Hand-over after the customer visit.

They assemble small electronic housings and want a benchtop gantry robot that drives the screws: one driving head, two stations side by side. The operator reloads one station while the other is being worked on. We expect to build 200 a year, for dry indoor lines running two shifts.

**Work**
- Each station takes a fixture plate up to 150 x 300 mm, 5 kg with its parts. Screws can sit anywhere on it, 20 to 80 mm above the plate's underside.
- Screws are M3 pan heads to ISO 7045, up to 12 mm long, tightened to between 0.1 and 1.2 N m. The customer stocks bits with a 4 mm half-moon shank.
- The housings crack if pushed with more than 80 N.
- A camera must be able to check every screw position before driving. Positions must repeat within 0.05 mm.
- The horizontal axes run at 600 mm/s and the lift at 300 mm/s. The lift is rated for 3 kg at the bit, on top of the head itself.
- The customer's screw feeder, up to 120 mm wide, stands between the stations within the head's reach.

**Place**
- Bench space is 850 mm wide and 900 mm deep, with all motion at its furthest and the mains lead plugged in. A shelf hangs 900 mm above the bench. The bench carries 100 kg.
- The operator's panel PC (VESA 100, up to 5 kg) may stand out to the right, beyond that width.
- Supply is 220 V single phase, 500 W at most, and air at 0.4 to 0.6 MPa through an 8 mm tube.

**Safety and upkeep**
- The emergency stop must take power off the drives and hold the lift, while the PC stays on.
- Screws get dropped all day. They must stay out of the drives and the electrics.
- The customer guards the cell himself.

---

## What moves, and how hard

The screws lie in two fields of 150 x 300 mm. The head must cross from one to the other, and each fixture must pass under both bit and camera.

One layout leaves the fixtures still and moves the whole bridge. Bridge, columns and head weigh about 30 kg, so 5 m/s² takes 150 N. A table with 5 kg on it weighs about 6 kg and needs 30 N. A single table for both fixtures would also move the one being reloaded. So each station gets its own table running front to back, and the bridge stands still and carries the head across.

The table centres are 390 mm apart. Two half fields of 75 mm make that 540 mm of head travel; I give it 560. The camera looks down 59 mm in front of the bit, so a table needs 300 + 59 = 359 mm; it gets 396.

## Three belts and one screw

A ball screw across the bridge loses. With a 10 mm lead it must turn at 3600 rpm for 600 mm/s, and a 12 mm screw about 700 mm long, 10 mm at its root and held fast at one end, should stay under 3100, 80 % of its whirling speed. A toothed belt on a 24-tooth, 3 mm pulley moves 72 mm a turn, so the motor runs at 500 rpm.

Each belt axis has a 1.9 N m closed-loop stepper. Half that torque on an 11.46 mm pitch radius gives 83 N. The head with its lift weighs about 9.5 kg, plus 3 kg of payload, so 5 m/s² takes 63 N. The encoder's 10,000 counts a turn make steps of 0.007 mm.

The head runs on two 15 mm profile rails, 79 mm apart. Each table has one such rail with two blocks 63 mm apart. The worst push, 65 N at the fixture's front edge, acts 242 mm from the blocks' middle: 15.7 N m. The fixture's weight, 49 N at 92 mm, adds 4.5 N m. Together they put about 380 N on the front block. At the side edge, 75 mm out, the push also rolls the rail with 4.9 N m. Both are little for this size, and one rail leaves room for the belt beside it.

## A lift that holds without power

A lift hung on a belt would fall if the belt broke, even with a brake on its motor. I use a 12 x 10 mm ball screw with a power-off brake on the screw itself. The brake's 0.32 N m holds 2π x 0.32 / 0.010 = 200 N; slide, head and payload weigh about 6 kg, or 59 N.

The motor hangs behind the screw, over the bridge, and drives it 1.5 to 1 by a short belt. It runs at 1200 rpm for 300 mm/s. A motor standing on the screw would add height and put its weight 112 mm further forward. A third of its 1.2 N m, at 15 mm a turn, gives about 140 N after losses. Weight and 5 m/s² together need 89 N. If the short belt breaks in motion, the slide still falls until the stop lets the brake in. A sensor on the screw must drop the brake as soon as screw and motor disagree; its place and its lead are still to be worked out, and the fall left over is to be tested.

## Pushing a screw without cracking the housing

The lift can push far harder than 80 N, so the screwdriver floats 12 mm on its own slide against a spring. Wire of 1.1 mm in 17 coils gives about 2.7 N/mm. Preload and the slide's weight make 29 N at first touch and 61 N at full float. The stress there is about 850 MPa, and the spring works at every screw, so it must be shot-peened. The model doesn't call for that yet, and the fatigue strength is to be worked out. A sensor switches at 6 mm of float; with the lift's position, that tells a proud screw from a seated one.

A turned stainless vacuum nozzle surrounds the bit on a second float of 3 to 4 N. Its mouth holds the M3 head square. The screwdriver is bought: 100 W, 0.1 to 1.2 N m, with a quick chuck for the half-moon bits.

## Bridge and columns from plate

At 200 a year, milled 6061-T6 plate and laser-cut, folded 1.5 mm steel need no moulds or dies. Plate asks for flat parts with holes from few sides; folding asks for open shapes. Dowels and datum pins set rails and frames square, so nobody has to align them by eye. The second rail of a pair has no pins; it is set by running the carriage along it.

The columns are 15 x 117 mm plates, 519 mm tall. Held square at both ends, the pair gives 2 x 12EI/L³ = 390 N/mm. The cable windows near their feet take about a quarter of that, so 63 N sways the bridge about 0.22 mm. Their screwed-on covers help.

Beam and floor are 12 mm plates in an L. The 65 N acts 170 mm in front of the L's corner and twists it with 11 N m. The bare L (J = 235 x 12³/3 = 135,000 mm⁴) would let the bit's tip move about 0.2 mm. The steel casing, screwed to both plates, closes the section.

## Keeping dropped screws out

A raised strip covers each table's slot and overlaps it by 10 mm a side. The saddle is a U that reaches round the strip. The feeder stands on a slotted plate flush with the deck, over a closed welded pan.

## Power, leads and air

The electrics sit on one aluminium tray in the base. The stop button works a two-channel relay. This drops two contactors in series before the 48 V supply, removes the drives' enables and lets the brake fall in. The PC hangs on the separate 24 V supply.

Leads rise between columns and covers, cross the bridge in a drag chain of 58 mm radius, and arch over the lift. Air passes a regulator, a valve and an ejector to the nozzle. Two knockouts in the right side take further leads, such as one for a light curtain.

## Building and servicing it

1. Posts, electrics tray and the two bench-built table units go on the base plate.
2. Columns, bridge floor and the complete head axis follow, then end plates and casing.
3. The lift is built on the bench and hung on two dowels.
4. Deck, covers, saddles, console and rear panel close the machine; arm and PC come last.

Belt tension screws are reached through holes in the covers. The lift motor slides out sideways. A table motor leaves with its table unit: once the parts of step 4 are off, the unit is lifted 17 mm, as its dowels stand 10 mm proud and screw heads hang 5 mm under its bed, and drawn out forward. Its highest point then lies 220 mm above the bench, under a raised nozzle at 320. With the machine tipped, the motor alone comes out downward through its hatch.

## Check against the brief

- **Fixture field:** met. Bit and camera share 337 mm along the table and 170 mm across. The plate must sit about 80 mm forward of the saddle's middle.
- **Screw height:** met by the bit, and by the camera's range of focus; the bit's tip reaches from 15 to 117 mm above the saddle. A 12 mm screw in the raised nozzle clears the highest position by 320 - 12 - 288 = 20 mm. Right beside a screw the work may rise only 28 mm above it, as the nozzle widens there. The camera stays at one height, 78 to 138 mm from the screws. A fixed 25 mm lens would be sharp over only 5 to 10 mm there even at f/16, so this one has electric focus from 75 to 140 mm, driven by the camera. Its focus over that range is to be tested.
- **Speeds and payloads:** met by the forces above.
- **Torque:** met by the screwdriver's rating; 1.2 N m is its peak and 0.45 its continuous value, so the duty at full torque is to be tested.
- **Push:** met at rest, 65 N with bit and nozzle together, as long as the lift stops within the 12 mm float. The blow at first touch depends on the approach speed; the speed that keeps it under 80 N is to be worked out and tested.
- **Repeatability, two-shift life and vacuum hold:** to be tested. Column sway and bridge twist are the main doubts: the bare plates give 0.22 and 0.2 mm against 0.05. Settling time after a move and stiffness with the covers on must be worked out before release; if more than 0.05 mm is left, columns and beam need thicker plate.
- **Feeder:** met; 240 mm stays free between the fixtures. Its pick-up point must stand 40 to 120 mm above the deck, on the bit's line, 33 mm behind the feeder plate's front edge.
- **Bench space:** met; the machine itself is about 775 mm wide with the drag chain at its furthest, 810 deep and 810 high. The panel PC, out to the right, could be swung back past the 900 mm depth. Stops in the arm therefore let its inner links turn back only 15° from where the model shows them, and its outer link 55° against those. The outer link then ends at most 42 mm behind the columns' middle, the PC reaches 246 mm round that end at any tilt, and the fixtures run out 584 mm in front: 42 + 246 + 584 = 872 mm.
- **Mass:** 85 kg by estimate, 95 with both fixtures loaded. A 5 kg PC instead of the model's 3.5 kg, and 3 kg at the bit, make it 99.5. That leaves only 0.5 kg for the feeder, so the machine is to be weighed and the customer asked for the feeder's weight; if the sum passes 100 kg, the base plate must get lighter.
- **Power:** about (350 + 71) / 0.88 = 480 W, to be measured.
- **Air and PC mount:** met, with an 8 mm inlet, a regulator for 0.05 to 0.8 MPa and a VESA 100 plate on a 10 kg arm.
- **Emergency stop:** met in the circuit, to be tested. The button stands in the console's middle, 240 / 2 - 20 = 100 mm clear of either fixture. Out at the side, opposite the reset button, a 150 mm fixture run fully out would overlap its edge by 10 mm, some 40 mm above it.
- **Dropped screws:** missed in part. At the deck none can fall straight in, but one rolling across it can pass the 10 mm gap under a strip. The bridge's roof also has a 24 mm slot for the carriage, through which a screw could reach the head's drive. Brush strips must close both gaps; whether they can bend clear of saddle and carriage is to be tested, and their drag on the belts measured.
- **Dry indoor use:** met; the sheet steel is painted or zinc-plated, and bare aluminium needs no coating there.
- **Volume:** suits the processes; not costed.

Belt pull rests on the motors' own bearings, which stays open: the shaft carries at least the 135 N of peak pull. The maker's permitted side load must be checked; if it is lower, the shaft needs an outer bearing.

Other trade-offs: the guide blocks have only their wipers as seals, and changing a table motor means opening the whole machine or tipping it.

The model that follows doesn't have the sensor on the lift's screw and the brush strips yet. Its release waits for both, and for the open points above.

design.py (build123d, millimetres) builds the pieces and their assembly, and ends with product, the parts list, where each made piece names the folder of its shop programs. Its other words: bodies: what moves as one, the first standing still; joins: how the copies of a body hold; joints: a tree, each at 0 in the pose drawn; stops: copies that meet at the end of a range; couples: gears, screws, belts and cables; springs: their two ends; cables: drawn only; order: each copy with the way it comes from, and how far; show: about six seconds of the product at work; slings: cloth or cord fast to two bodies; yearly: how many are made in a year; spec: the ratings, loads, sizes and flows of such a product; drives: what moves each axis; tools: tool points with their payload. Part 1 of 6:

FILE: design.py
"""Benchtop gantry screw-fastening robot: one head, two tables, panel PC on an arm.

x runs from the console to the rear panel, y along the bridge, z up; x = 0 and y = 0 lie midway between the columns.
"""

import math
from functools import cache

from build123d import *


def pm(half, middle=0):
    return (middle - half, middle + half)


def grid(us, vs):
    return [(u, v) for u in us for v in vs]


def row(middle, pitch, count):
    return [middle + pitch * (k - (count - 1) / 2) for k in range(count)]


# ---------------------------------------------------------------- threads, sheet
PITCH = {3: 0.5, 4: 0.7, 5: 0.8, 6: 1.0, 8: 1.25}
CLEAR = {3: 3.4, 4: 4.5, 5: 5.5, 6: 6.6, 8: 9.0}
SINK = {3: 6.1, 4: 8.1, 5: 9.5, 6: 11.0}  # counterbores
CAP_HEAD = {3: (5.5, 2.5), 4: (7, 3), 5: (8.5, 4), 6: (10, 5), 8: (13, 6)}  # ISO 4762: head, key
BUTTON_HEAD = {3: (5.7, 1.65, 2), 4: (7.6, 2.2, 2.5)}  # ISO 7380: head, height, key
SUNK_HEAD = 2.24  # ISO 10642: head over thread
WASHER = {5: (5.3, 10, 1), 6: (6.4, 12, 1.6), 8: (8.4, 16, 1.6)}  # ISO 7089
CLINCH_HOLE, STANDOFF_HOLE = 5.4, 7.1
COVER_TAP = 9  # thread under a cover screw
T = 1.5  # all covers
BEND_R = 1.5
BEND = T + BEND_R  # outside radius of a fold
RETAINER_T, VALVE_T, TRAY_T = 2, 3, 4  # flat plates; those that are tapped are as thick as their screws
SEAM = 0.5
VENT_W, VENT_PITCH, VENT_COUNT = 2, 10.5, 6
CORNER_R = 5.5  # inside corners of milled outlines and pockets
LEAD_IN = 0.5  # chamfer at the mouth of a bore that fits
DOWEL, SMALL_DOWEL, DATUM_PIN = (6, 20), (4, 16), (3, 8)  # ISO 2338
TIGHT, SLIP = -0.02, 0.02  # a pin's hole: where it is pressed in, and where it locates
PIN_PROUD = 2.5  # a datum pin stands under the guide blocks

# ---------------------------------------------------------------- base
FOOT_D, FOOT_H = 40, 20
FEET = grid((-330, 85), pm(285))
MOTOR_WAY, HATCH, HATCH_SCREWS = (68, 92), (92, 102), grid(pm(40), [0])  # a table's motor comes out downward
HALF_W = 370
REAR = 160
INNER_W, INNER_REAR = HALF_W - T, REAR - T
BASE_T, BASE_FRONT = 12, -448
BASE_TOP = FOOT_H + BASE_T
SKIRT_Z = FOOT_H + BASE_T / 2  # the covers' lowest screws
DECK = 180
UNDER_DECK = DECK - T
SHOULDER = 20  # chamfer along the base's upper edges
CONSOLE_SEAM = -435.5
CONSOLE = [(CONSOLE_SEAM, DECK), (-457, DECK), (-535, 102), (-495, FOOT_H), (BASE_FRONT - SEAM, FOOT_H)]
CONSOLE_SCREW_X = -442
SIDE_SCREWS_X = (-427, -246, -67, 70, 150)
SIDE_VENT_L = 48
SIDE_VENTS = [(x + shift, z) for x in row(-231, 120, 3) for shift, z in ((0, 115), (-24, 100), (0, 85), (-24, 70))]
KNOCKOUTS, KNOCKOUT_D, KNOCKOUT_SLIT = [(-212, 41), (-174, 41)], 13, 1.5
DECK_PORT_Y = 310
DECK_AIR_X, DECK_SOCKET_X, DECK_PLUG_X = (68, 84), 102, 122
START_BUTTON = (-409, 325)
MIDDLE_SOCKET = (29, 0)
STOP_Y, RESET_Y, BUTTON_DOWN = 0, 280, 65  # down the console's slope
BAY_X, BAY_L, BAY_W, BAY_DEPTH = -152, 196, 180, 12.5  # closed pan under the screw feeder's plate; its front end lies under the bit
BAY_SLOTS, BAY_SLOT, BAY_PLATE_T = row(0, 24, 7), (130, 6.6), 4
BAY_SCREWS, BAY_POST_H = grid(pm(BAY_L / 2 - 12), pm(BAY_W / 2 - 12)), BAY_DEPTH + T - BAY_PLATE_T
REAR_SCREWS_Y, REAR_SCREW_Z = (-314, 0, 314), 169
LUG_W, LUG_H = 40, 20  # folded lugs behind the rear panel
RECESS_W, RECESS_H, RECESS_DEPTH, RECESS_Z = 206, 100, 38, 88
RECESS_FLOOR = INNER_REAR - RECESS_DEPTH + T
INLET_Y, AIR_INLET_Y, REGULATOR_Y, GAUGE_Y = -70, -15, 58, 160
INLET_Z, PANEL_STUD_Z = 104, 58
INLET_CUT, INLET_SCREWS = (27.5, 47.5), pm(20)  # IEC 60320 C14 with switch and fuse
GAUGE_D = 52
FAN_Y, FAN_Z, FAN_S, FAN_T, FAN_PITCH = 242, 75, 80, 25, 71.5
FAN_SCREWS = grid(pm(FAN_PITCH / 2), pm(FAN_PITCH / 2))
FAN_HOLES = [(u, v) for k, v in enumerate(row(0, 6, 13)) for u in row(0, 7, 11 - k % 2) if math.hypot(u, v) < 39]
SPARE_HOLES = [(-160, 155), (-128, 155)]

# ---------------------------------------------------------------- bought guides, motors and belts
RAIL15 = dict(w=15, h=15, waist=11, pitch=60, m=4, head=7.5, sink=5.3, top=28, gap=4.3, wide=34, long=61.4, steel=39.4, holes=(26, 26), deep=5)
RAIL12 = dict(w=12, h=8, waist=10, pitch=25, m=3, head=6, sink=4.5, top=13, gap=3, wide=27, long=34.7, steel=21.7, holes=(15, 20), deep=3.5)
MOTOR_S, MOTOR_PILOT, MOTOR_FLANGE, MOTOR_SHAFT = 56.4, 38.1, 5, 21  # NEMA 23
MOTOR_HOLES = grid(pm(47.14 / 2), pm(47.14 / 2))  # NEMA 23
AXIS_MOTOR_L, Z_MOTOR_L, ENCODER_L = 76, 56, 16
OUTLET_HALF, OUTLET_H, OUTLET_SOCKETS = 8, 12, (11, 3)  # winding and encoder sockets, up from the motor's rear
MOTOR_POCKET, MOTOR_SEAT = 59, 6  # the flange lies this far under the rail's seat
SHAFT_D, SHAFT_FLAT = 8, 3.5
BELT_PITCH, BELT_BACK, BELT_LAND = 3, 0.8, 0.38  # HTD 3M
BELT_TOOTH = [(1.05, 0), (0.8, 0.6), (0.35, 1.15)]
PULLEY_GROOVE = [(1.25, -0.2), (0.95, 0.65), (0.45, 1.3)]
TEETH, BELT_W, BELT_Z = 24, 15, 13.5
PITCH_R = TEETH * BELT_PITCH / (2 * math.pi)
HUB_L, HUB_D, PULLEY_RIM = 7, 16, 1
PULLEY_W = BELT_W + 2 + 2 * PULLEY_RIM
IDLER_BEARING, IDLER_SHIM = (5, 16, 5), 0.5  # 625
FORK_W, FORK_H, FORK_NOSE, FORK_THROAT, FORK_WEB, FORK_TAIL, TAIL_H = 30, 27, 8, 16, 21, 35, 12
FORK_SCREWS = grid([28], pm(9))
TENSION_Z, TENSION_SINK = 6, 6
ANCHOR_L, ANCHOR_W = 38, 9.5
ANCHOR_FACE = PITCH_R + BELT_BACK
ANCHOR_SCREWS = grid(pm(13), [18])
CLAMP_L, CLAMP_W, CLAMP_BACK, CLAMP_TEETH = 40, 25, 6, 13  # six teeth of each end of the belt
CLAMP_SCREWS = grid(pm(6), pm(9.5, BELT_Z))
BUFFER, Z_BUFFER = (20, 20), (15, 15)
SENSOR_SCREWS, SENSOR_FOOT, SENSOR_BEAM = grid(pm(9.5), [0]), 3, 16  # the beam of a flat sensor, from its screws
FLAG_W, FLAG_HOLES, SHORT_FLAG, LONG_FLAG = 9, (3.5, 10.5), 26, 36

# ---------------------------------------------------------------- tables; v is measured outward from a table's middle
TABLE_Y, TABLE_X = 195, -351
SLOT_HALF = 35  # opening in the deck
STRIP_HALF, STRIP_TOP, STRIP_H = 45, 204, 14
RETURN = 7  # stiffening lips, folded inward
BED_TOP, BED_T, BED_V, BED_FRONT = 140, 12, (-40, 76), -445.5
POSTS_X, POST_T, POST_W, POST_SCREWS = row(-120, 180, 3), 15, 64, pm(24)
POST_H = BED_TOP - BED_T - BASE_TOP
POST_DOWELS = grid(POSTS_X[::2], [12])  # through both ends of the outer posts
END_T, END_HALF, END_NECK = 24, 70, 29.5
ENDS_X = (BED_FRONT + END_T / 2, INNER_REAR - END_T / 2)
END_SCREWS, DECK_SCREWS_V, DECK_SCREW_X, STRIP_SCREWS = pm(20), 62, 6.5, pm(25)
DECK_SCREWS_X = (ENDS_X[0] + DECK_SCREW_X, ENDS_X[1] + DECK_SCREW_X)
Y_RAIL_L, Y_RAIL_X, Y_BLOCKS = 550, sum(ENDS_X) / 2, pm(31.5)
Y_RAIL_PINS = grid(pm(210, Y_RAIL_X), [-(RAIL15["w"] + DATUM_PIN[0]) / 2])  # the rail is pushed against them
Y_MOTOR_X, BELT_V, Y_BELT_TEETH = -399, 42, 354
Y_CENTRES = (Y_BELT_TEETH - TEETH) * BELT_PITCH / 2
CARRIAGE_L, CARRIAGE_W, CARRIAGE_T, CARRIAGE_SINK = 120, 60, 14, 6.5
CARRIAGE_Z = BED_TOP + RAIL15["top"]
SADDLE_LEAD = 12  # the saddle sits this far ahead of its carriage
CARRIAGE_X = TABLE_X + SADDLE_LEAD
SADDLE_L, SADDLE_HALF, SADDLE_H, SADDLE_FLOOR, CHEEK_T = 90, 57, 26, 7, 10
SADDLE_SCREWS, SADDLE_DOWELS, SADDLE_DOWEL_IN, FIXTURE_HOLES = grid(pm(24), pm(23)), grid(pm(24), [0]), 5, row(0, 25, 3)
SCREW_SINK = 4.5  # counterbore of an M4 cap screw
Y_SENSOR_V = -(CARRIAGE_W + T) / 2
Y_BUFFER_Z = 177
Y_REACH = (END_T + CARRIAGE_L) / 2 + BUFFER[1]
Y_RANGE = (ENDS_X[0] + Y_REACH - CARRIAGE_X, ENDS_X[1] - Y_REACH - CARRIAGE_X)
DECK_SUPPORTS, DECK_SUPPORT_H = grid(pm(95, Y_RAIL_X), [66]), 38  # take a hand that leans on the side covers

# ---------------------------------------------------------------- columns
COLUMN_HALF, COLUMN_IN, COLUMN_T, COLUMN_TOP = 60, 342, 15, 551
COLUMN_Y = COLUMN_IN + COLUMN_T / 2
COLUMN_RETURN = 26  # depth of the cover's flanges
COLUMN_FOOT_SCREWS, COLUMN_HEAD_SCREWS, COLUMN_DOWELS = pm(48), (-28, 42), (0, -11)
COLUMN_COVER_Z = row(365, 175, 3)
MOUNT_HOLES = grid(pm(44), row(238, 10, 11))
CABLE_WINDOW = (0, 100, 60, 80)  # x, z, width, height
CABLE_NOTCH_X, CABLE_NOTCH_W, CABLE_NOTCH_H = 14, 34, 10
BUNDLE_NOTCH_X, BUNDLE_NOTCH, BUNDLE_NOTCH_R = 8, (42, 48), 4  # its lower half lies in the cover
ARM_BOLTS = grid([-40], (380, 531))

# ---------------------------------------------------------------- bridge
BRIDGE_HALF, BRIDGE_FRONT, BRIDGE_REAR, BRIDGE_TOP = 382, -109, 80, 670
CAP_CHAMFER, FRONT_CHAMFER, ROOF_FRONT = 10, 12, -73
SPAN_T = 12  # floor, beam and end plates
FLOOR_TOP = COLUMN_TOP + SPAN_T
FLOOR_Z = COLUMN_TOP + SPAN_T / 2
SPAN_HALF = BRIDGE_HALF - T - SPAN_T
BEAM_FACE = -51
BEAM_X = BEAM_FACE + SPAN_T / 2
BEAM_SCREWS_Y, ROOF_SCREWS_Y, CASING_SCREWS_Y = row(0, 120, 4), row(0, 200, 4), (-351, -124, 124, 351)
BEAM_DOWELS, DOWEL_SLOT = grid([BEAM_X], pm(240)), 9  # the far one stands in a slot of the floor
FLOOR_NOTCH, TUBE_SLOT = (11, 88), (-12, 312, 44, 14)  # x, width; x, y, length, width
END_PLATE_TOP, END_PLATE_WINDOW = 656, (-1, 614, 64, 62)
END_PLATE_SCREWS, END_PLATE_SINK = [(BEAM_X, 594), (BEAM_X, 650), (-43, FLOOR_Z), (66, FLOOR_Z)], 6
CAP_SCREWS, FRONT_SCREWS_Z = grid(pm(40), [573]), (590, 640)
BRIDGE_VENT_Z, CAP_VENT, CASING_VENT = 613.5, (-3, 60), (329, 64)
CASING_HOLES = grid(pm(65.5, -200), pm(39.5, 611)) + grid(pm(49.5, -200), pm(27, 611))
X_Z, X_RAILS, X_RAIL_L, X_BLOCKS = 610, pm(39.5), 710, pm(35)
X_RAIL_PINS = grid(pm(270), [X_Z + X_RAILS[1] - (RAIL15["w"] + DATUM_PIN[0]) / 2])  # the upper rail lies on them
X_BLOCK_PINS = grid(X_BLOCKS, [X_Z + X_RAILS[1] + (RAIL15["wide"] + DATUM_PIN[0]) / 2])  # the carriage hangs on its upper blocks by them
X_MOTOR_Y, X_BELT_TEETH, X_STROKE = 323, 452, 560
X_CENTRES = (X_BELT_TEETH - TEETH) * BELT_PITCH / 2
X_PLATE_HALF, X_PLATE_Z, X_PLATE_T = SPAN_HALF - BUFFER[1] - X_STROKE / 2, pm(58.5, X_Z), 10
X_PLATE_BACK = BEAM_FACE - RAIL15["top"]
X_PLATE_FACE = X_PLATE_BACK - X_PLATE_T
X_BUFFERS = grid([X_PLATE_BACK - X_PLATE_T / 2], pm(11.5, X_Z))  # on each end plate
X_FLAG_Z, X_FLAG_WAY, X_LEAD_HOLE = 566, 13, (-362, 577)  # the flag runs on through the sensor and the end plate
GROMMET, GROMMET_HOLE = (49, -195), (45, 27)

# ---------------------------------------------------------------- Z unit; w is y measured from the head's middle
HEAD_Y = -28
X_RANGE = (-X_STROKE / 2 - HEAD_Y, X_STROKE / 2 - HEAD_Y)
HOUSING_HALF, HOUSING_FRONT, HOUSING_SEAM, HOUSING_REAR = 46.6, -170, -113, 17
HOUSING_LOW, HOUSING_EAVE, HOUSING_TOP, HOUSING_CHAMFER = 535, 674, 784, (14, 32)
HOOD_FRONT, HOOD_CREST, HOOD_LOW = HOUSING_SEAM + SEAM, HOUSING_REAR - HOUSING_CHAMFER[0], HOUSING_TOP - HOUSING_CHAMFER[1]
HOUSING_VENT = (-56, 744.5, 50)  # x, z, length
HOUSING_IN, Z_HALF = HOUSING_HALF - T, 45  # the housing slips over the plates with its powder on
BACK_X, BACK_Z = (-122, -112), (492, 730)
BACK_MID = sum(BACK_X) / 2
HOOD_SCREW, HOOD_REAR_SCREW, HOUSING_SCREWS_Z = (-106, 710), (5, 740), (570, 645)
UPPER_SPACER_Z, LOWER_SPACER_Z = (673, BACK_Z[1]), (529, 547)
UPPER_TIES, LOWER_TIES = grid(pm(37), (682, 721)), grid(pm(37), [538])
Z_DOWELS, SPACER_SCREW = [(0, 700), (0, 538)], (18, 538)  # in carriage and back plate, into each spacer from both sides
CROWN_T, CROWN_FRONT = 20, -157
CROWN_TOP = BACK_Z[1] + CROWN_T
CROWN_SCREWS, CROWN_SINK = grid((BACK_MID, -96), pm(20)), 6
CROWN_DOWELS = grid([BACK_MID], pm(10))
Z_RAILS, Z_RAIL_L, Z_RAIL_Z, Z_BLOCKS = pm(29), 216, 620, (641, 689)
Z_RAIL_PINS = grid([Z_RAILS[1] + (RAIL12["w"] + DATUM_PIN[0]) / 2], (550, 700))  # the far rail is pushed against them
SCREW_X, SCREW_D, LEAD = -138, 12, 10
NUT_D, NUT_L, NUT_FLANGE, NUT_PCD = 24, 30, (40, 30, 10), 32
NUT_SCREWS = grid(pm(NUT_PCD / 2 * math.sqrt(0.5)), pm(NUT_PCD / 2 * math.sqrt(0.5)))
FIXED_BEARING, FLOATING_BEARING = (10, 26, 8), (8, 22, 7)  # 6000, 608
BEARING_TOP = CROWN_TOP + 0.3  # the pair stands proud at its least width too, so that the retainer bears on it
SCREW_SHOULDER = BEARING_TOP - 2 * FIXED_BEARING[2]
LOCK_NUT, RETAINER, RETAINER_BORE, RETAINER_SCREWS = (16, 8), (30, 48), 21, grid([0], pm(18.5))
Z_TEETH, Z_BELT_TEETH, Z_BELT_W, Z_CENTRES = (20, 30), 100, 9, 112.4  # screw, motor
Z_BELT_Z = CROWN_TOP + 15.5
Z_MOTOR_X, Z_MOTOR_Z, Z_MOTOR_PLAY = SCREW_X + Z_CENTRES, CROWN_TOP - 4, 2
SLIDE_X, SLIDE_Z, SLIDE_HALF, SLIDE_SINK = (-158, -123), (623, 713), 43, 10
SLIDE_RIB = (-15, Z_RAILS[1] - RAIL12["wide"] / 2)  # its far side bears on the far rail's blocks
NUT_STEP = (NUT_FLANGE[0] + 1, 6)  # width, depth; the nut lies low, so that its screws clear the crown when the upper buffers give
NUT_Z = SLIDE_Z[1] - NUT_STEP[1]
Z_RANGE = (-100, 2)
Z_BUFFERS = grid([-147], pm(29))
SILL_TOP = SLIDE_Z[0] + Z_RANGE[0] - Z_BUFFER[1]
SILL_SCREWS, SILL_DOWELS = (grid(pm(w), [(BACK_Z[0] + SILL_TOP) / 2]) for w in (23, 35))
BRAKE_D, BRAKE_L, BRAKE_BORE = 38, 22, 6
BRAKE_SCREWS = [(15.5 * math.cos(math.radians(a)), 15.5 * math.sin(math.radians(a))) for a in (60, 180, 300)]
TOOL_T, TOOL_HALF, TOOL_LOW = 8, 36, 361
RIB_T, RIB_H, RIB_Z, RIB_ROOM = 6, 22, (442, 660), 2.5  # along the tool plate's edges, through two slots in the cover
TOOL_FACE = SLIDE_X[0] - TOOL_T
TOOL_SCREWS, TOOL_DOWELS = grid(pm(26), [668]) + grid(pm(10), [633]), grid([0], (630, 672))
Z_SENSOR, Z_FLAG, Z_FLAG_Z, Z_FLAG_HOLES = (-TOOL_HALF - T / 2, 474), (29, 18), 469, pm(5)  # the flag runs on through the sensor
SENSOR_LEG = (17, 33)  # under the back plate

# ---------------------------------------------------------------- screwdriving head
BIT_X, TIP_Z = -215, 320
FLOAT_RAIL_L, FLOAT_RAIL_Z, FLOAT = 114, 418, 12
FLOAT_RAIL_PINS = grid([(RAIL12["w"] + DATUM_PIN[0]) / 2], pm(37.5, FLOAT_RAIL_Z))
LEG_T, LIP_H, LIP_W = 9, 3, 4  # a lip on each slide bears on its guide block's far side, and sets bit and nozzle in line
LIP_FACE = RAIL12["wide"] / 2
LEG_BACK = TOOL_FACE - RAIL12["top"]
LEG_FACE = LEG_BACK - LEG_T
ROD_X = LEG_BACK - LEG_T / 2
BRACKET_Z, BRACKET_HALF, SHELF_T, DRIVER_BLOCK_Z = (425, 465), 22, 10, 446
DRIVER_S, DRIVER_L, DRIVER_PILOT, DRIVER_SCREWS = 42, 150, 22, grid(pm(15.5), pm(15.5))
DRIVER_Z = BRACKET_Z[0] + SHELF_T
CHUCK_Z, CHUCK_D, SLEEVE, SLEEVE_LIFT = 399, 10, (14, 11), 4
BIT_D, BIT_L, BIT_SET_BACK, BIT_FLAT_L, BIT_GROOVE, BIT_NECK = 4, 100, 3, 7, 17, 3  # 4 mm half-moon shank; the groove is measured from its end
CHUCK_BALL, BALL_LIFT = 3.5, 0.6
HOLDER_Z, HOLDER_HALF, HOLDER_T, NOZZLE_BLOCK_Z = (371, 411), 14, 12, 394
NOZZLE_SHANK, NOZZLE_COLLAR, NOZZLE_COLLAR_L, NOZZLE_TIP = 12, 18, 18, 8
NOZZLE_GUIDE, NOZZLE_BORE, NOZZLE_FLAT = 4.3, 4.6, 7.5  # the bit runs free 0.15 off centre
HEAD_SEAT, PORT_DEPTH = (5.7, 1.8), 5  # for an M3 pan head, ISO 7045, which hangs 0.6 clear of the bit
NOZZLE_L = HOLDER_Z[0] + HOLDER_T - TIP_Z
NOZZLE_PORT = HOLDER_Z[0] - NOZZLE_COLLAR_L / 2 - TIP_Z
NOZZLE_POCKET, NOZZLE_CONE, NOZZLE_PLAY = NOZZLE_PORT + 4, (NOZZLE_COLLAR - NOZZLE_TIP) / 2, 0.03
POST_S, SPRING_POST_L, SPRING_POST_H, SPRING_POST_SCREWS = 16, 25, 28, (7, 21)
SPRING_OD, SPRING_L, ROD_D, ROD_L = 8, 37, 5, FLOAT + SPRING_POST_H
DRIVER_SPRING, NOZZLE_SPRING = dict(wire=1.1, coils=17, free=44.5), dict(wire=0.5, coils=12, free=45)  # with their slides' weight, 29 to 61 N and 3 to 4 N
SPRING_SEATS = [(0, BRACKET_Z[1]), (27, HOLDER_Z[0] + HOLDER_T)]  # w, z
FLOAT_SENSOR = (-BRACKET_HALF - T / 2, 493)
FLOAT_FLAG_X, FLOAT_FLAG_Z = ROD_X - 1.5, BRACKET_Z[1] - sum(FLAG_HOLES)

# ---------------------------------------------------------------- camera, chain, air
CAMERA_X, CAMERA_Z, CAMERA_S, CAMERA_L, CAMERA_ARM_T = -274, 448, 29, 42, 8  # straight in front of the bit, so it gets wherever the bit does
CAMERA_SCREWS, CAMERA_ARM_SCREWS = (12, 32), grid([BACK_MID], (510, 523))
CAMERA_BLOCK_SCREWS, CAMERA_BLOCK_WEB = grid(pm(8), [22]), 8
LENS_D, LENS_L, LIGHT_D, LIGHT_H, LIGHT_Z = 30, 82, 70, 20, 329
CHAIN_X, CHAIN_W, CHAIN_H, CHAIN_R, CHAIN_PITCH = 50, 52, 20, 58, 22
CHAIN_FIXED, CHAIN_BEND, CHAIN_MOVING, CHAIN_TAB = -135, 169, 4, 24
CHAIN_FLOOR = 2
CHAIN_SHELF = BRIDGE_TOP + 2 * CHAIN_R
CHAIN_SCREWS_X = pm(12, CHAIN_X)
CHAIN_BRACKET_W, CHAIN_BRACKET_SCREWS = (-31, 40), grid(pm(17), [HOOD_REAR_SCREW[1]])
CHAIN_BRACKET_HOLES = [(8, 724), (-15, 709), (10, 709)]
VALVE_Y, VALVE_PLATE_SCREWS = SPAN_HALF - VALVE_T, grid(pm(8, -79), [564])  # on the end plate, beyond the head's reach
VALVE_AT, EJECTOR_AT, SWITCH_AT = (-106, 508), (-51, 488), (-82, 535)
VALVE_SCREWS, EJECTOR_SCREWS, SWITCH_SCREWS = grid([0], pm(10)), grid([0], pm(13.5)), grid(pm(9), [0])

# ---------------------------------------------------------------- panel PC and its arm
ARM_PIVOT, ARM_Z, ARM_LUG = (ARM_BOLTS[0][0], -392), 450, 2.5
ARM_SEAT, SPACER_PRESS = (16, 3), 0.03
ARM_SPACER = (ARM_SEAT[0] + SPACER_PRESS, INNER_W - COLUMN_IN - COLUMN_T + ARM_SEAT[1])
WALL_PLATE, WALL_PLATE_Z = (50, 180, 3), 452
LINK_W, LINK_H, LINK_APART = 17, 27, 38.5
INNER_LINK, OUTER_LINK = (164, -69, 8), (148, -165.5, 16)  # length, heading, drop
PC_HEADING, PC_STANDOFF, PC_DROP, TILT_X = -17, 27, 10, 9.5
PC_FRONT, PC_DEPTH, PC_BEZEL, PC_RIM, PC_BACK = (398, 246), 50, 7, (374, 224), (324, 184)
VESA = grid(pm(50), pm(50))  # VESA 100, M4
VESA_T = 2
PC_RIM_SCREWS = grid(row(0, 160, 3), pm(PC_RIM[1] / 2 + 5)) + grid(pm(PC_RIM[0] / 2 + 5.5), pm(88))
PC_PORT_Y, PC_SERIAL_Z, PC_TERMINAL_Z = -160, (-4, -46), 39
PC_PLUG_X, PC_SOCKET_X, JACK_SCREWS, PC_PORT_SCREWS = -26, -9, pm(12.5), grid([-24.5], pm(13.5, PC_TERMINAL_Z))  # D-sub 9
WRAP_D, WRAP_CORNERS = 18, [(12, -384, 541), (84, -421, 493), (92, -471, 380), (22, -526, 366), (-80, -568, 413)]  # the bundle to the PC
ARCH_D, DROP_D, ARCH_Y = 21, 16, -89.5  # the bundle along the motor hood, and what is left of it in front
ARCH_CORNERS = [(x, ARCH_Y, z) for x, z in ((46, 797), (-85, 781), (-247, 771), (-247, 680))]
TIE_W, TIE_T, LINK_TIE_X, LINK_TIE_WRAP = 3.6, 1.2, 118, (8, -25.5)  # along the outer link; the bundle's middle from the link's
LOOP_NECK, LOOP_TOP = DECK + 32, DECK + 64  # the tubes parked on the deck
POWER_LEAD, SERIAL_LEADS = [(28, -54, -78), (14, -74, -128), (-20, -103, -128)], [(32, -40, -41), (32, -125, -59)]  # behind the PC

# ---------------------------------------------------------------- electrics
TRAY_X, TRAY_HALF, TRAY_LIFT = (-420, 70), 153, 8  # it lifts out between the tables' beds
TRAY_TOP = BASE_TOP + TRAY_LIFT + TRAY_T
TRAY_POSTS = grid((-413, -175, 63), pm(146))
EARTH_STUDS, LOCK_WASHER, EARTH_TAG = grid([100], (-130, -40, 0)), (4.3, 8, 0.5), (4.3, 9, 0.8)  # for the inlet's earth pin, the rear panel and the earth terminals
WELD_STUD, DECK_STUD, SIDE_STUD, CONSOLE_STUD_Y = (5.5, 1, 10), (70, -30), (-90, 330), -60  # flange, its height, length; M4, ISO 13918, bare of powder
SUPPLY48 = dict(at=(-52, -85), size=(215, 115, 30), feet=grid(pm(112.5), pm(40)), ends=9)
SUPPLY24 = dict(at=(-25, 90), size=(159, 97, 30), feet=grid(pm(84.5), pm(36)), ends=7)
SUPPLY_FOOT = (10, 12, 2)
STEPPER_DRIVE, STEPPER_DRIVES = (34, 118, 76), grid(row(-320, 44, 4), [88])
SERVO_DRIVE, SERVO_DRIVE_AT = (44, 118, 76), (-202, 88)
DRIVE_PLUGS = (-28, 2, 30)  # supply and motor, encoder, signals
CONTROLLER, CONTROLLER_AT = (126, 86, 28), (-342, -102)
DRIVE_SCREWS, CONTROLLER_SCREWS = grid([0], pm(54)), grid(pm(58), pm(35))
DIN_RAILS = {"Control rail": ((-218, -70), 110), "Mains rail": ((-25, 7), 160)}  # middle, length; top-hat rail, EN 60715, 35 x 7.5
RELAY, CONTACTOR, END_STOP = (22.5, 96, 100, 4), (45, 58, 57, 5), (6, 44, 32, 0)  # width, length, height, poles
FUSE_TERMINALS, MAINS_TERMINALS = (37.2, 80, 73, 6), (26, 64, 46, 5)
CLAMP_ROWS = {-1: -0.43, 1: 0.43, -2: -0.32, 2: 0.32}  # along a module, in parts of its length; only the mains terminals have the inner rows
BOARD, BOARD_AT, BOARD_T, BOARD_LIFT = (140, 76), (-342, -15), 1.6, 8
BOARD_HOLES = grid(row(0, BOARD[0] / 2 - 4, 3), pm(BOARD[1] / 2 - 4))
INPUTS = ("right start", "left start", "y1 home", "y2 home", "right feeder", "middle feeder", "left feeder", "vacuum", "x home", "z home", "float", "spare")
OUTPUTS = ("valve", "light", "brake")
BOARD_PLUGS = {**dict(zip(INPUTS, grid([u for u in row(0, 9.5, len(INPUTS) + 1) if u], [31]))), **dict(zip(OUTPUTS, grid(row(32, 16, len(OUTPUTS)), [-31]))),
               "supply": (-52, -30), "controller": (-24, -29)}


# ================================================================ features
CUT = Mode.SUBTRACT
UP = (Align.CENTER, Align.CENTER, Align.MIN)
DOWN = (Align.CENTER, Align.CENTER, Align.MAX)


def on(way, level, points):
    """Places on the face that looks toward way at that level; a point gives the other two of x, y, z."""
    k = "XYZ".index(way[1])
    normal = [0, 0, 0]
    normal[k] = 1 if way[0] == "+" else -1
    return [Location(Plane(origin=(*p[:k], level, *p[k:]), x_dir=(0, 1, 0) if k == 0 else (1, 0, 0), z_dir=normal)) for p in points]


def toward(side, axis):
    return ("+" if side > 0 else "-") + axis


def moved(points, by):
    return [(u + by[0], v + by[1]) for u, v in points]


def across(axis, level):
    """A sketch plane whose two coordinates are the other two of x, y, z. It extrudes toward +x, -y or +z."""
    return {"X": Plane.YZ.offset(level), "Y": Plane.XZ.offset(-level), "Z": Plane.XY.offset(level)}[axis]


def block(xs, ys, zs, mode=Mode.ADD):
    with Locations((min(xs), min(ys), min(zs))):
        Box(*(max(s) - min(s) for s in (xs, ys, zs)), align=Align.MIN, mode=mode)


def boss(places, d, height):
    with Locations(*places):
        Cylinder(d / 2, height, align=UP)


def barrel(d, z0, z1, mode=Mode.ADD):
    with Locations((0, 0, min(z0, z1))):
        Cylinder(d / 2, abs(z1 - z0), align=UP, mode=mode)


def hexagon(flats, z0, z1, mode=Mode.ADD):
    with BuildSketch(across("Z", min(z0, z1))) as section:
        RegularPolygon(flats / 2, 6, major_radius=False)
    extrude(section.sketch, amount=abs(z1 - z0), mode=mode)


def drill(places, d, depth):
    with Locations(*places):
        Cylinder(d / 2, depth, align=DOWN, mode=CUT)


def tap(places, m, depth):
    """A blind thread at its major diameter, with the tap drill's run-out under it."""
    drill(places, m - PITCH[m], depth + 2 * PITCH[m])
    drill(places, m, depth)


def seat(places, d, depth):
    """A bore that fits, with its lead-in."""
    drill(places, d, depth)
    with Locations(*places):
        Cone(d / 2, d / 2 + LEAD_IN, LEAD_IN, align=DOWN, mode=CUT)


def counterbore(places, m, sink, through):
    drill(places, CLEAR[m], through)
    drill(places, SINK[m], sink)


def window(places, length, width, depth, radius=CORNER_R):
    """A pocket with round corners; a slot if the radius is half its width."""
    with BuildSketch(*[Plane(p) for p in places]) as opening:
        if 2 * radius < width:
            RectangleRounded(length, width, radius)
        else:
            SlotOverall(length, width)
    extrude(opening.sketch, amount=-depth, mode=CUT)


def vents(places, length):
    window([p * Pos(0, v) for p in places for v in row(0, VENT_PITCH, VENT_COUNT)], length, VENT_W, T)


def trim(plane, corners, depth=T):
    """Cuts an outline out of the sheet whose outside lies in that plane."""
    with BuildSketch(plane.offset(1)) as scrap:
        Polygon(*corners, align=None)
    extrude(scrap.sketch, amount=-depth - 2, dir=plane.z_dir, mode=CUT)


def fold(axis, span, corners):
    """Sheet folded all one way, through its outside corners as seen along axis, drawn over the span."""
    points = [Vector(p) for p in corners]
    ways = [(b - a).normalized() for a, b in zip(points, points[1:])]
    hand = math.copysign(1, ways[0].cross(ways[1]).Z)
    inward = [Vector(-w.Y, w.X) * hand for w in ways]
    mitres = [inward[0], *((a + b) / (1 + a.dot(b)) for a, b in zip(inward, inward[1:])), inward[-1]]
    inside = [p + m * T for p, m in zip(points, mitres)]
    with BuildSketch(across(axis, max(span) if axis == "Y" else min(span))) as section:
        with BuildLine():
            FilletPolyline(*points, radius=BEND)
            FilletPolyline(*inside, radius=BEND_R)
            Line(points[0], inside[0])
            Line(points[-1], inside[-1])
        make_face()
    extrude(section.sketch, amount=max(span) - min(span), dir=across(axis, 0).z_dir)


def lipped_channel(half, top, height):
    return [(RETURN - half, top - height), (-half, top - height), (-half, top), (half, top), (half, top - height), (half - RETURN, top - height)]


def rail_holes(size, length, middle=0):
    return row(middle, size["pitch"], int((length - 12) // size["pitch"]) + 1)


def block_holes(size, middles, beside=(0,)):
    """The screws of guide blocks, as (along the rail, across it)."""
    return [p for u in middles for v in beside for p in grid(pm(size["holes"][0] / 2, u), pm(size["holes"][1] / 2, v))]


def din_screws(length):
    return grid(pm(length / 2 - 6), [0])


def swapped(points):
    return [(v, u) for u, v in points]


def handed(points, side):
    return [(u, v * side) for u, v in points]


# ================================================================ base and its covers
SLOPE = Plane(origin=(CONSOLE[1][0], 0, DECK), x_dir=(0, 1, 0), z_dir=(-1, 0, 1))  # y, and down the console's slope
SKIRT_SCREWS_X = (CONSOLE_SCREW_X, *SIDE_SCREWS_X, *COLUMN_FOOT_SCREWS)
POST_FEET = grid(POSTS_X, [y + v for y in pm(TABLE_Y) for v in POST_SCREWS])
POST_DOWELS_AT = [p for y in pm(TABLE_Y) for p in moved(POST_DOWELS, (0, y))]
TABLE_MOTORS = grid([Y_MOTOR_X], pm(TABLE_Y + BELT_V))
DECK_EDGE = TABLE_Y + SLOT_HALF
MIDDLE_EDGE = TABLE_Y - SLOT_HALF
CONSOLE_TOP_SCREWS = grid([ENDS_X[0] - DECK_SCREW_X], [y + v for y in pm(TABLE_Y) for v in pm(DECK_SCREWS_V)])


def make_base_plate():
    with BuildPart() as plate:
        block((BASE_FRONT, INNER_REAR), pm(INNER_W), (0, BASE_T))
        drill(on("+Z", BASE_T, FEET), 8, BASE_T)
        drill(on("+Z", BASE_T, POST_FEET), CLEAR[6], BASE_T)
        drill(on("+Z", BASE_T, grid(COLUMN_FOOT_SCREWS, pm(COLUMN_Y))), CLEAR[8], BASE_T)
        seat(on("+Z", BASE_T, grid(COLUMN_DOWELS[:1], pm(COLUMN_Y)) + POST_DOWELS_AT), DOWEL[0] + SLIP, BASE_T)
        window(on("+Z", BASE_T, TABLE_MOTORS), *MOTOR_WAY, BASE_T)
        drill(on("+Z", BASE_T, TRAY_POSTS + EARTH_STUDS + [p for motor in TABLE_MOTORS for p in moved(HATCH_SCREWS, motor)]), 4, BASE_T)
        for side in (-1, 1):
            tap(on(toward(side, "Y"), side * INNER_W, grid(SKIRT_SCREWS_X, [BASE_T / 2])), 4, COVER_TAP)
        tap(on("+X", INNER_REAR, grid(REAR_SCREWS_Y, [BASE_T / 2])), 4, COVER_TAP)
    return plate.part


def make_motor_hatch():
    with BuildPart() as hatch:
        with BuildSketch():
            RectangleRounded(*HATCH, 4)
        extrude(amount=T)
        drill(on("+Z", T, HATCH_SCREWS), CLEAR[4], T)
    return hatch.part


def rear_lug(y):
    """A lug folded down from the deck's rear edge, with a relief on each side and a hole for a clinch nut."""
    root = INNER_REAR - BEND - T
    block((root, REAR), pm(LUG_W / 2 + T, y), (UNDER_DECK, DECK), CUT)
    fold("Y", pm(LUG_W / 2, y), [(root - T, DECK), (INNER_REAR, DECK), (INNER_REAR, DECK - LUG_H)])
    drill(on("+X", INNER_REAR, [(y, REAR_SCREW_Z)]), CLINCH_HOLE, T)


def make_side_cover(side):
    outside = toward(side, "Y")
    with BuildPart() as cover:
        fold("X", (CONSOLE_SEAM + SEAM, INNER_REAR), [(side * y, z) for y, z in ((HALF_W, FOOT_H), (HALF_W, DECK - SHOULDER), (HALF_W - SHOULDER, DECK), (DECK_EDGE, DECK))])
        block(pm(COLUMN_HALF + SEAM), (side * (COLUMN_IN - SEAM), side * (HALF_W + 1)), (0, DECK), CUT)
        rear_lug(side * REAR_SCREWS_Y[-1])
        window(on("+Z", DECK, [(Y_MOTOR_X + Y_CENTRES + FORK_SCREWS[0][0], side * DECK_EDGE)]), 12, 18, T, 3)  # for a ball-end key to the idler fork's screws
        window(on(outside, side * HALF_W, SIDE_VENTS), SIDE_VENT_L, VENT_W, T)
        drill(on(outside, side * HALF_W, grid(SIDE_SCREWS_X, [SKIRT_Z])), CLEAR[4], T)
        drill(on("+Z", DECK, grid(DECK_SCREWS_X, [side * (TABLE_Y + DECK_SCREWS_V)])), CLEAR[4], T)
        drill(on("+Z", DECK, grid(DECK_AIR_X, [side * DECK_PORT_Y])), 10.2, T)
        drill(on("+Z", DECK, grid((DECK_SOCKET_X, DECK_PLUG_X), [side * DECK_PORT_Y])), 12.2, T)
        drill(on("+Z", DECK, handed([START_BUTTON], side)), 19.2, T)
        if side < 0:  # knockouts for a light curtain and a third feeder, each left on two bridges
            with BuildSketch(across("Y", -INNER_W)):
                with Locations(*KNOCKOUTS):
                    Circle(KNOCKOUT_D / 2)
                    Circle(KNOCKOUT_D / 2 - KNOCKOUT_SLIT, mode=CUT)
                    Rectangle(T, KNOCKOUT_D + 1, mode=CUT)
            extrude(amount=T, mode=CUT)
    return cover.part


def make_middle_deck():
    lip, ends = 15, (BED_FRONT + END_T + 1, INNER_REAR - END_T - 1)  # stiffening lips between the end blocks
    with BuildPart() as deck:
        fold("X", ends, lipped_channel(MIDDLE_EDGE, DECK, lip))
        block((CONSOLE_SEAM + SEAM, INNER_REAR), pm(MIDDLE_EDGE - BEND - SEAM), (UNDER_DECK, DECK))
        rear_lug(0)
        window(on("+Z", DECK, [(BAY_X, 0)]), BAY_L - 2 * T, BAY_W - 2 * T, T, 2)
        drill(on("+Z", DECK, grid(DECK_SCREWS_X, pm(TABLE_Y - DECK_SCREWS_V))), CLEAR[4], T)
        drill(on("+Z", DECK, [MIDDLE_SOCKET]), 12.2, T)
    return deck.part


def pan(length, width, depth):
    """A floor on z = 0 with four walls folded up."""
    fold("X", pm(length / 2 - BEND - SEAM), [(-width / 2, depth), (-width / 2, 0), (width / 2, 0), (width / 2, depth)])
    fold("Y", pm(width / 2 - BEND - SEAM), [(-length / 2, depth), (-length / 2, 0), (length / 2, 0), (length / 2, depth)])


def make_feeder_bay():  # keeps dropped screws from the electrics; its corners are welded shut
    with BuildPart() as bay:
        pan(BAY_L, BAY_W, BAY_DEPTH)
        for y in pm(BAY_W / 2 - T / 2):
            block(pm(BAY_L / 2), pm(T / 2, y), (BEND + SEAM, BAY_DEPTH))
        for x in pm(BAY_L / 2 - T / 2):
            block(pm(T / 2, x), pm(BAY_W / 2 - T - SEAM), (BEND + SEAM, BAY_DEPTH))
        drill(on("+Z", T, BAY_SCREWS), STANDOFF_HOLE, T)
    return bay.part


def make_feeder_plate():  # flush with the deck; a feeder is bolted through its slots, and it lifts out to empty the pan
    with BuildPart() as plate:
        with BuildSketch():
            RectangleRounded(BAY_L - 2 * (T + SEAM), BAY_W - 2 * (T + SEAM), 2)
        extrude(amount=BAY_PLATE_T)
        window([p * Rot(0, 0, 90) for p in on("+Z", BAY_PLATE_T, grid(BAY_SLOTS, [0]))], *BAY_SLOT, BAY_PLATE_T)
        drill(on("+Z", BAY_PLATE_T, BAY_SCREWS), CLEAR[4], BAY_PLATE_T)
    return plate.part


def make_recess():
    with BuildPart() as recess:
        pan(RECESS_W + 2 * T, RECESS_H + 2 * T, RECESS_DEPTH)
        window(on("+Z", T, [(INLET_Y, INLET_Z - RECESS_Z)]), *INLET_CUT, T, 1.5)
        drill(on("+Z", T, moved(grid(INLET_SCREWS, [0]), (INLET_Y, INLET_Z - RECESS_Z))), CLEAR[3], T)
        drill(on("+Z", T, [(INLET_Y, PANEL_STUD_Z - RECESS_Z)]), CLEAR[4], T)
        drill(on("+Z", T, [(AIR_INLET_Y, 0)]), 16.2, T)
        drill(on("+Z", T, [(REGULATOR_Y, 0)]), 30.2, T)
    return recess.part


def make_rear_panel():
    half = [(HALF_W, FOOT_H), (HALF_W, DECK - SHOULDER), (HALF_W - SHOULDER, DECK), (DECK_EDGE, DECK), (DECK_EDGE, STRIP_TOP), (MIDDLE_EDGE, STRIP_TOP), (MIDDLE_EDGE, DECK)]
    fans = [(y, FAN_Z) for y in pm(FAN_Y)]
    with BuildPart() as panel:
        with BuildSketch(across("X", 0)):
            Polygon(*half, *[(-y, z) for y, z in half[::-1]], align=None)
        extrude(amount=T)
        window(on("+X", T, [(0, RECESS_Z)]), RECESS_W, RECESS_H, T, 2)
        drill(on("+X", T, [(GAUGE_Y, RECESS_Z)]), GAUGE_D + 0.4, T)
        drill(on("+X", T, grid(REAR_SCREWS_Y, (SKIRT_Z, REAR_SCREW_Z)) + SPARE_HOLES), CLEAR[4], T)
        drill(on("+X", T, grid(pm(TABLE_Y + BELT_V), [BED_TOP + TENSION_Z])), 7, T)  # a key reaches the belts' tension screws
        drill(on("+X", T, [p for fan in fans for p in moved(FAN_SCREWS, fan)]), CLEAR[4], T)
        drill(on("+X", T, [p for fan in fans for p in moved(FAN_HOLES, fan)]), 3.2, T)
    return panel.part


def make_console():
    edge, drop = HALF_W - SHOULDER - 1.2, (SHOULDER + 0.7) * math.sqrt(2)
    with BuildPart() as console:
        fold("Y", pm(INNER_W), CONSOLE)
        for side in (-1, 1):  # the corners make room for the cheeks' chamfers
            trim(SLOPE, [(side * edge, -2), (side * edge, 1.3), (side * INNER_W, drop), (side * HALF_W, drop), (side * HALF_W, -2)])
            block((CONSOLE[1][0], CONSOLE_SEAM), (side * edge, side * HALF_W), (DECK - BEND, DECK), CUT)
            block((BED_FRONT - SEAM, CONSOLE_SEAM), pm(SLOT_HALF, side * TABLE_Y), (UNDER_DECK, DECK), CUT)
        drill(on("+Z", DECK, CONSOLE_TOP_SCREWS), CLEAR[4], T)
        drill([SLOPE.location * Pos(STOP_Y, BUTTON_DOWN)], 22.3, T)
        drill([SLOPE.location * Pos(RESET_Y, BUTTON_DOWN)], 19.2, T)
    return console.part


def make_console_cheek(side):
    crest, nose, chin = CONSOLE[1:4]
    brow, slant = crest[0] - SHOULDER, SHOULDER * math.sqrt(2)
    chamfer_face = Plane(origin=(0, side * HALF_W, DECK - SHOULDER), x_dir=(-side, 0, 0), z_dir=(0, side, 1))
    with BuildPart() as cheek:
        fold("X", (brow, CONSOLE_SEAM), [(side * HALF_W, FOOT_H), (side * HALF_W, DECK - SHOULDER), (side * (HALF_W - SHOULDER), DECK)])
        trim(chamfer_face, [(-side * brow, 1.3), (-side * crest[0], slant), (-side * crest[0], slant + 1), (-side * (brow - 1), slant + 1), (-side * (brow - 1), 1.3)])
        with BuildSketch(across("Y", side * (HALF_W - T / 2))):
            Polygon((brow, FOOT_H), (brow, DECK - SHOULDER - T), nose, chin, align=None)
        extrude(amount=T / 2, both=True)
        drill(on(toward(side, "Y"), side * HALF_W, [(CONSOLE_SCREW_X, SKIRT_Z)]), CLEAR[4], T)
    return cheek.part


def make_cover_strip():
    with BuildPart() as strip:
        fold("X", (BED_FRONT, INNER_REAR), lipped_channel(STRIP_HALF, 0, STRIP_H))
        drill(on("+Z", 0, grid(ENDS_X, STRIP_SCREWS)), CLEAR[4], T)
    return strip.part


SUPPLY_SCREWS_AT = [p for supply in (SUPPLY48, SUPPLY24) for p in moved(supply["feet"], supply["at"])]
DRIVE_SCREWS_AT = [p for at in (*STEPPER_DRIVES, SERVO_DRIVE_AT) for p in moved(DRIVE_SCREWS, at)] + moved(CONTROLLER_SCREWS, CONTROLLER_AT)
DIN_SCREWS_AT = [p for at, length in DIN_RAILS.values() for p in moved(din_screws(length), at)]


def make_tray():  # carries the electrics
    with BuildPart() as tray:
        with BuildSketch(across("Z", -TRAY_T)):
            with Locations((sum(TRAY_X) / 2, 0)):
                RectangleRounded(TRAY_X[1] - TRAY_X[0], 2 * TRAY_HALF, 4)
        extrude(amount=TRAY_T)
        drill(on("+Z", 0, TRAY_POSTS), CLEAR[4], TRAY_T)
        drill(on("+Z", 0, SUPPLY_SCREWS_AT + DRIVE_SCREWS_AT + DIN_SCREWS_AT), 4, TRAY_T)
        drill(on("+Z", 0, moved(BOARD_HOLES, BOARD_AT)), 3, TRAY_T)
    return tray.part


def make_interface_board():
    with BuildPart() as board:
        Box(*BOARD, BOARD_T, align=UP)
        drill(on("+Z", BOARD_T, BOARD_HOLES), 3.2, BOARD_T)
    return board.part


# ================================================================ belt axes
def motor_seat(place, thickness):
    """Pilot bore, threads and sunk seat of a motor; place lies on the rail's side of the plate."""
    window([place * Pos(0, 0, -thickness) * Rot(180, 0, 0)], MOTOR_POCKET, MOTOR_POCKET, thickness - MOTOR_SEAT)
    seat([place * Pos(0, 0, -MOTOR_SEAT) * Rot(180, 0, 0)], MOTOR_PILOT + 0.1, MOTOR_SEAT)
    drill([place * Pos(*p) for p in MOTOR_HOLES], 5, MOTOR_SEAT)


def make_idler_fork():
    gap = PULLEY_W + 2 * IDLER_SHIM
    with BuildPart() as fork:
        block((-FORK_NOSE, FORK_WEB), pm(FORK_W / 2), (0, FORK_H))
        block((FORK_WEB, FORK_TAIL), pm(FORK_W / 2), (0, TAIL_H))
        block((-FORK_NOSE, FORK_THROAT), pm(FORK_W / 2), pm(gap / 2 + 0.05, BELT_Z), CUT)
        seat(on("+Z", FORK_H, [(0, 0)]), IDLER_BEARING[0] - 0.02, FORK_H)
        window(on("+Z", TAIL_H, FORK_SCREWS), CLEAR[4] + 4, CLEAR[4], TAIL_H)
        tap(on("+X", FORK_TAIL, [(0, TENSION_Z)]), 5, 13)
    return fork.part


def make_belt_anchor():
    with BuildPart() as anchor:
        block(pm(ANCHOR_L / 2), (ANCHOR_FACE, ANCHOR_FACE + ANCHOR_W), (1, RAIL15["top"]))
        drill(on("-Y", ANCHOR_FACE, CLAMP_SCREWS), 3, ANCHOR_W)
        tap(on("+Z", RAIL15["top"], ANCHOR_SCREWS), 4, 12)
    return anchor.part


def make_flag(length):
    with BuildPart() as flag:
        block((0, length), pm(FLAG_W / 2), (0, T))
        fillet(flag.edges().filter_by(Axis.Z), 1)
        drill(on("+Z", T, grid(FLAG_HOLES, [0])), CLEAR[3], T)
    return flag.part


# ================================================================ tables
def make_bed_post():
    with BuildPart() as post:
        Box(POST_T, POST_W, POST_H, align=UP)
        tap(on("+Z", POST_H, grid([0], POST_SCREWS)) + on("-Z", 0, grid([0], POST_SCREWS)), 6, 17)
        seat(on("+Z", POST_H, [(0, POST_DOWELS[0][1])]) + on("-Z", 0, [(0, POST_DOWELS[0][1])]), DOWEL[0] + TIGHT, DOWEL[1] / 2 + 2)
    return post.part

def make_table_bed(side):
    with BuildPart() as bed:
        block((BED_FRONT, INNER_REAR), [side * v for v in BED_V], (-BED_T, 0))
        motor_seat(Pos(Y_MOTOR_X, side * BELT_V), BED_T)
        drill(on("+Z", 0, grid(rail_holes(RAIL15, Y_RAIL_L, Y_RAIL_X), [0])), 4, BED_T)
        drill(on("+Z", 0, moved(FORK_SCREWS, (Y_MOTOR_X + Y_CENTRES, side * BELT_V))), 4, BED_T)
        drill(on("+Z", 0, moved(SENSOR_SCREWS, (CARRIAGE_X, side * Y_SENSOR_V))), 3, BED_T)
        drill(on("+Z", 0, handed(DECK_SUPPORTS, side)), 4, BED_T)
        drill(on("+Z", 0, grid(ENDS_X, END_SCREWS)), CLEAR[5], BED_T)
        counterbore(on("+Z", 0, grid(POSTS_X, POST_SCREWS)), 6, 6.5, BED_T)
        seat(on("-Z", -BED_T, POST_DOWELS), DOWEL[0] + SLIP, BED_T)
        seat(on("+Z", 0, Y_RAIL_PINS), DATUM_PIN[0] + TIGHT, BED_T)
    return bed.part


def make_end_block():  # carries deck and strip, the buffer and the tension screw
    wing, top = UNDER_DECK - BED_TOP, STRIP_TOP - T - BED_TOP
    with BuildPart() as end:
        block(pm(END_T / 2), pm(END_HALF), (0, wing))
        block(pm(END_T / 2), pm(END_NECK), (wing, top))
        fillet([e for e in end.edges().filter_by(Axis.X).group_by(Axis.Z)[1] if abs(e.center().Y) < SLOT_HALF], CORNER_R)
        counterbore(on("+X", END_T / 2, grid(pm(BELT_V), [TENSION_Z])), 5, TENSION_SINK, END_T)
        tap(on("-X", -END_T / 2, [(0, Y_BUFFER_Z - BED_TOP)]), 6, 12)
        tap(on("-Z", 0, grid([0], END_SCREWS)), 5, 15)
        tap(on("+Z", wing, grid(pm(DECK_SCREW_X), pm(DECK_SCREWS_V))) + on("+Z", top, grid([0], STRIP_SCREWS)), 4, COVER_TAP)
    return end.part


TABLE_ANCHOR_SCREWS = moved(ANCHOR_SCREWS, (0, -BELT_V))


def make_table_carriage():
    with BuildPart() as carriage:
        Box(CARRIAGE_L, CARRIAGE_W, CARRIAGE_T, align=UP)
        counterbore(on("+Z", CARRIAGE_T, block_holes(RAIL15, Y_BLOCKS) + TABLE_ANCHOR_SCREWS), 4, CARRIAGE_SINK, CARRIAGE_T)
        drill(on("+Z", CARRIAGE_T, SADDLE_SCREWS), 4, CARRIAGE_T)
        seat(on("+Z", CARRIAGE_T, SADDLE_DOWELS), SMALL_DOWEL[0] + TIGHT, CARRIAGE_T)
        tap(on("+Y", CARRIAGE_W / 2, [(0, CARRIAGE_T - z) for z in FLAG_HOLES]), 3, 6)
    return carriage.part


def make_saddle():
    with BuildPart() as saddle:
        Box(SADDLE_L, 2 * SADDLE_HALF, SADDLE_H, align=UP)
        block(pm(SADDLE_L / 2), pm(SADDLE_HALF - CHEEK_T), (SADDLE_FLOOR, SADDLE_H), CUT)
        counterbore(on("+Z", SADDLE_FLOOR, moved(SADDLE_SCREWS, (SADDLE_LEAD, 0))), 4, SCREW_SINK, SADDLE_FLOOR)
        seat(on("-Z", 0, moved(SADDLE_DOWELS, (SADDLE_LEAD, 0))), SMALL_DOWEL[0] + SLIP, SADDLE_FLOOR)
        tap(on("+Z", SADDLE_H, grid(FIXTURE_HOLES, pm(SADDLE_HALF - CHEEK_T / 2))), 5, 12)
    return saddle.part
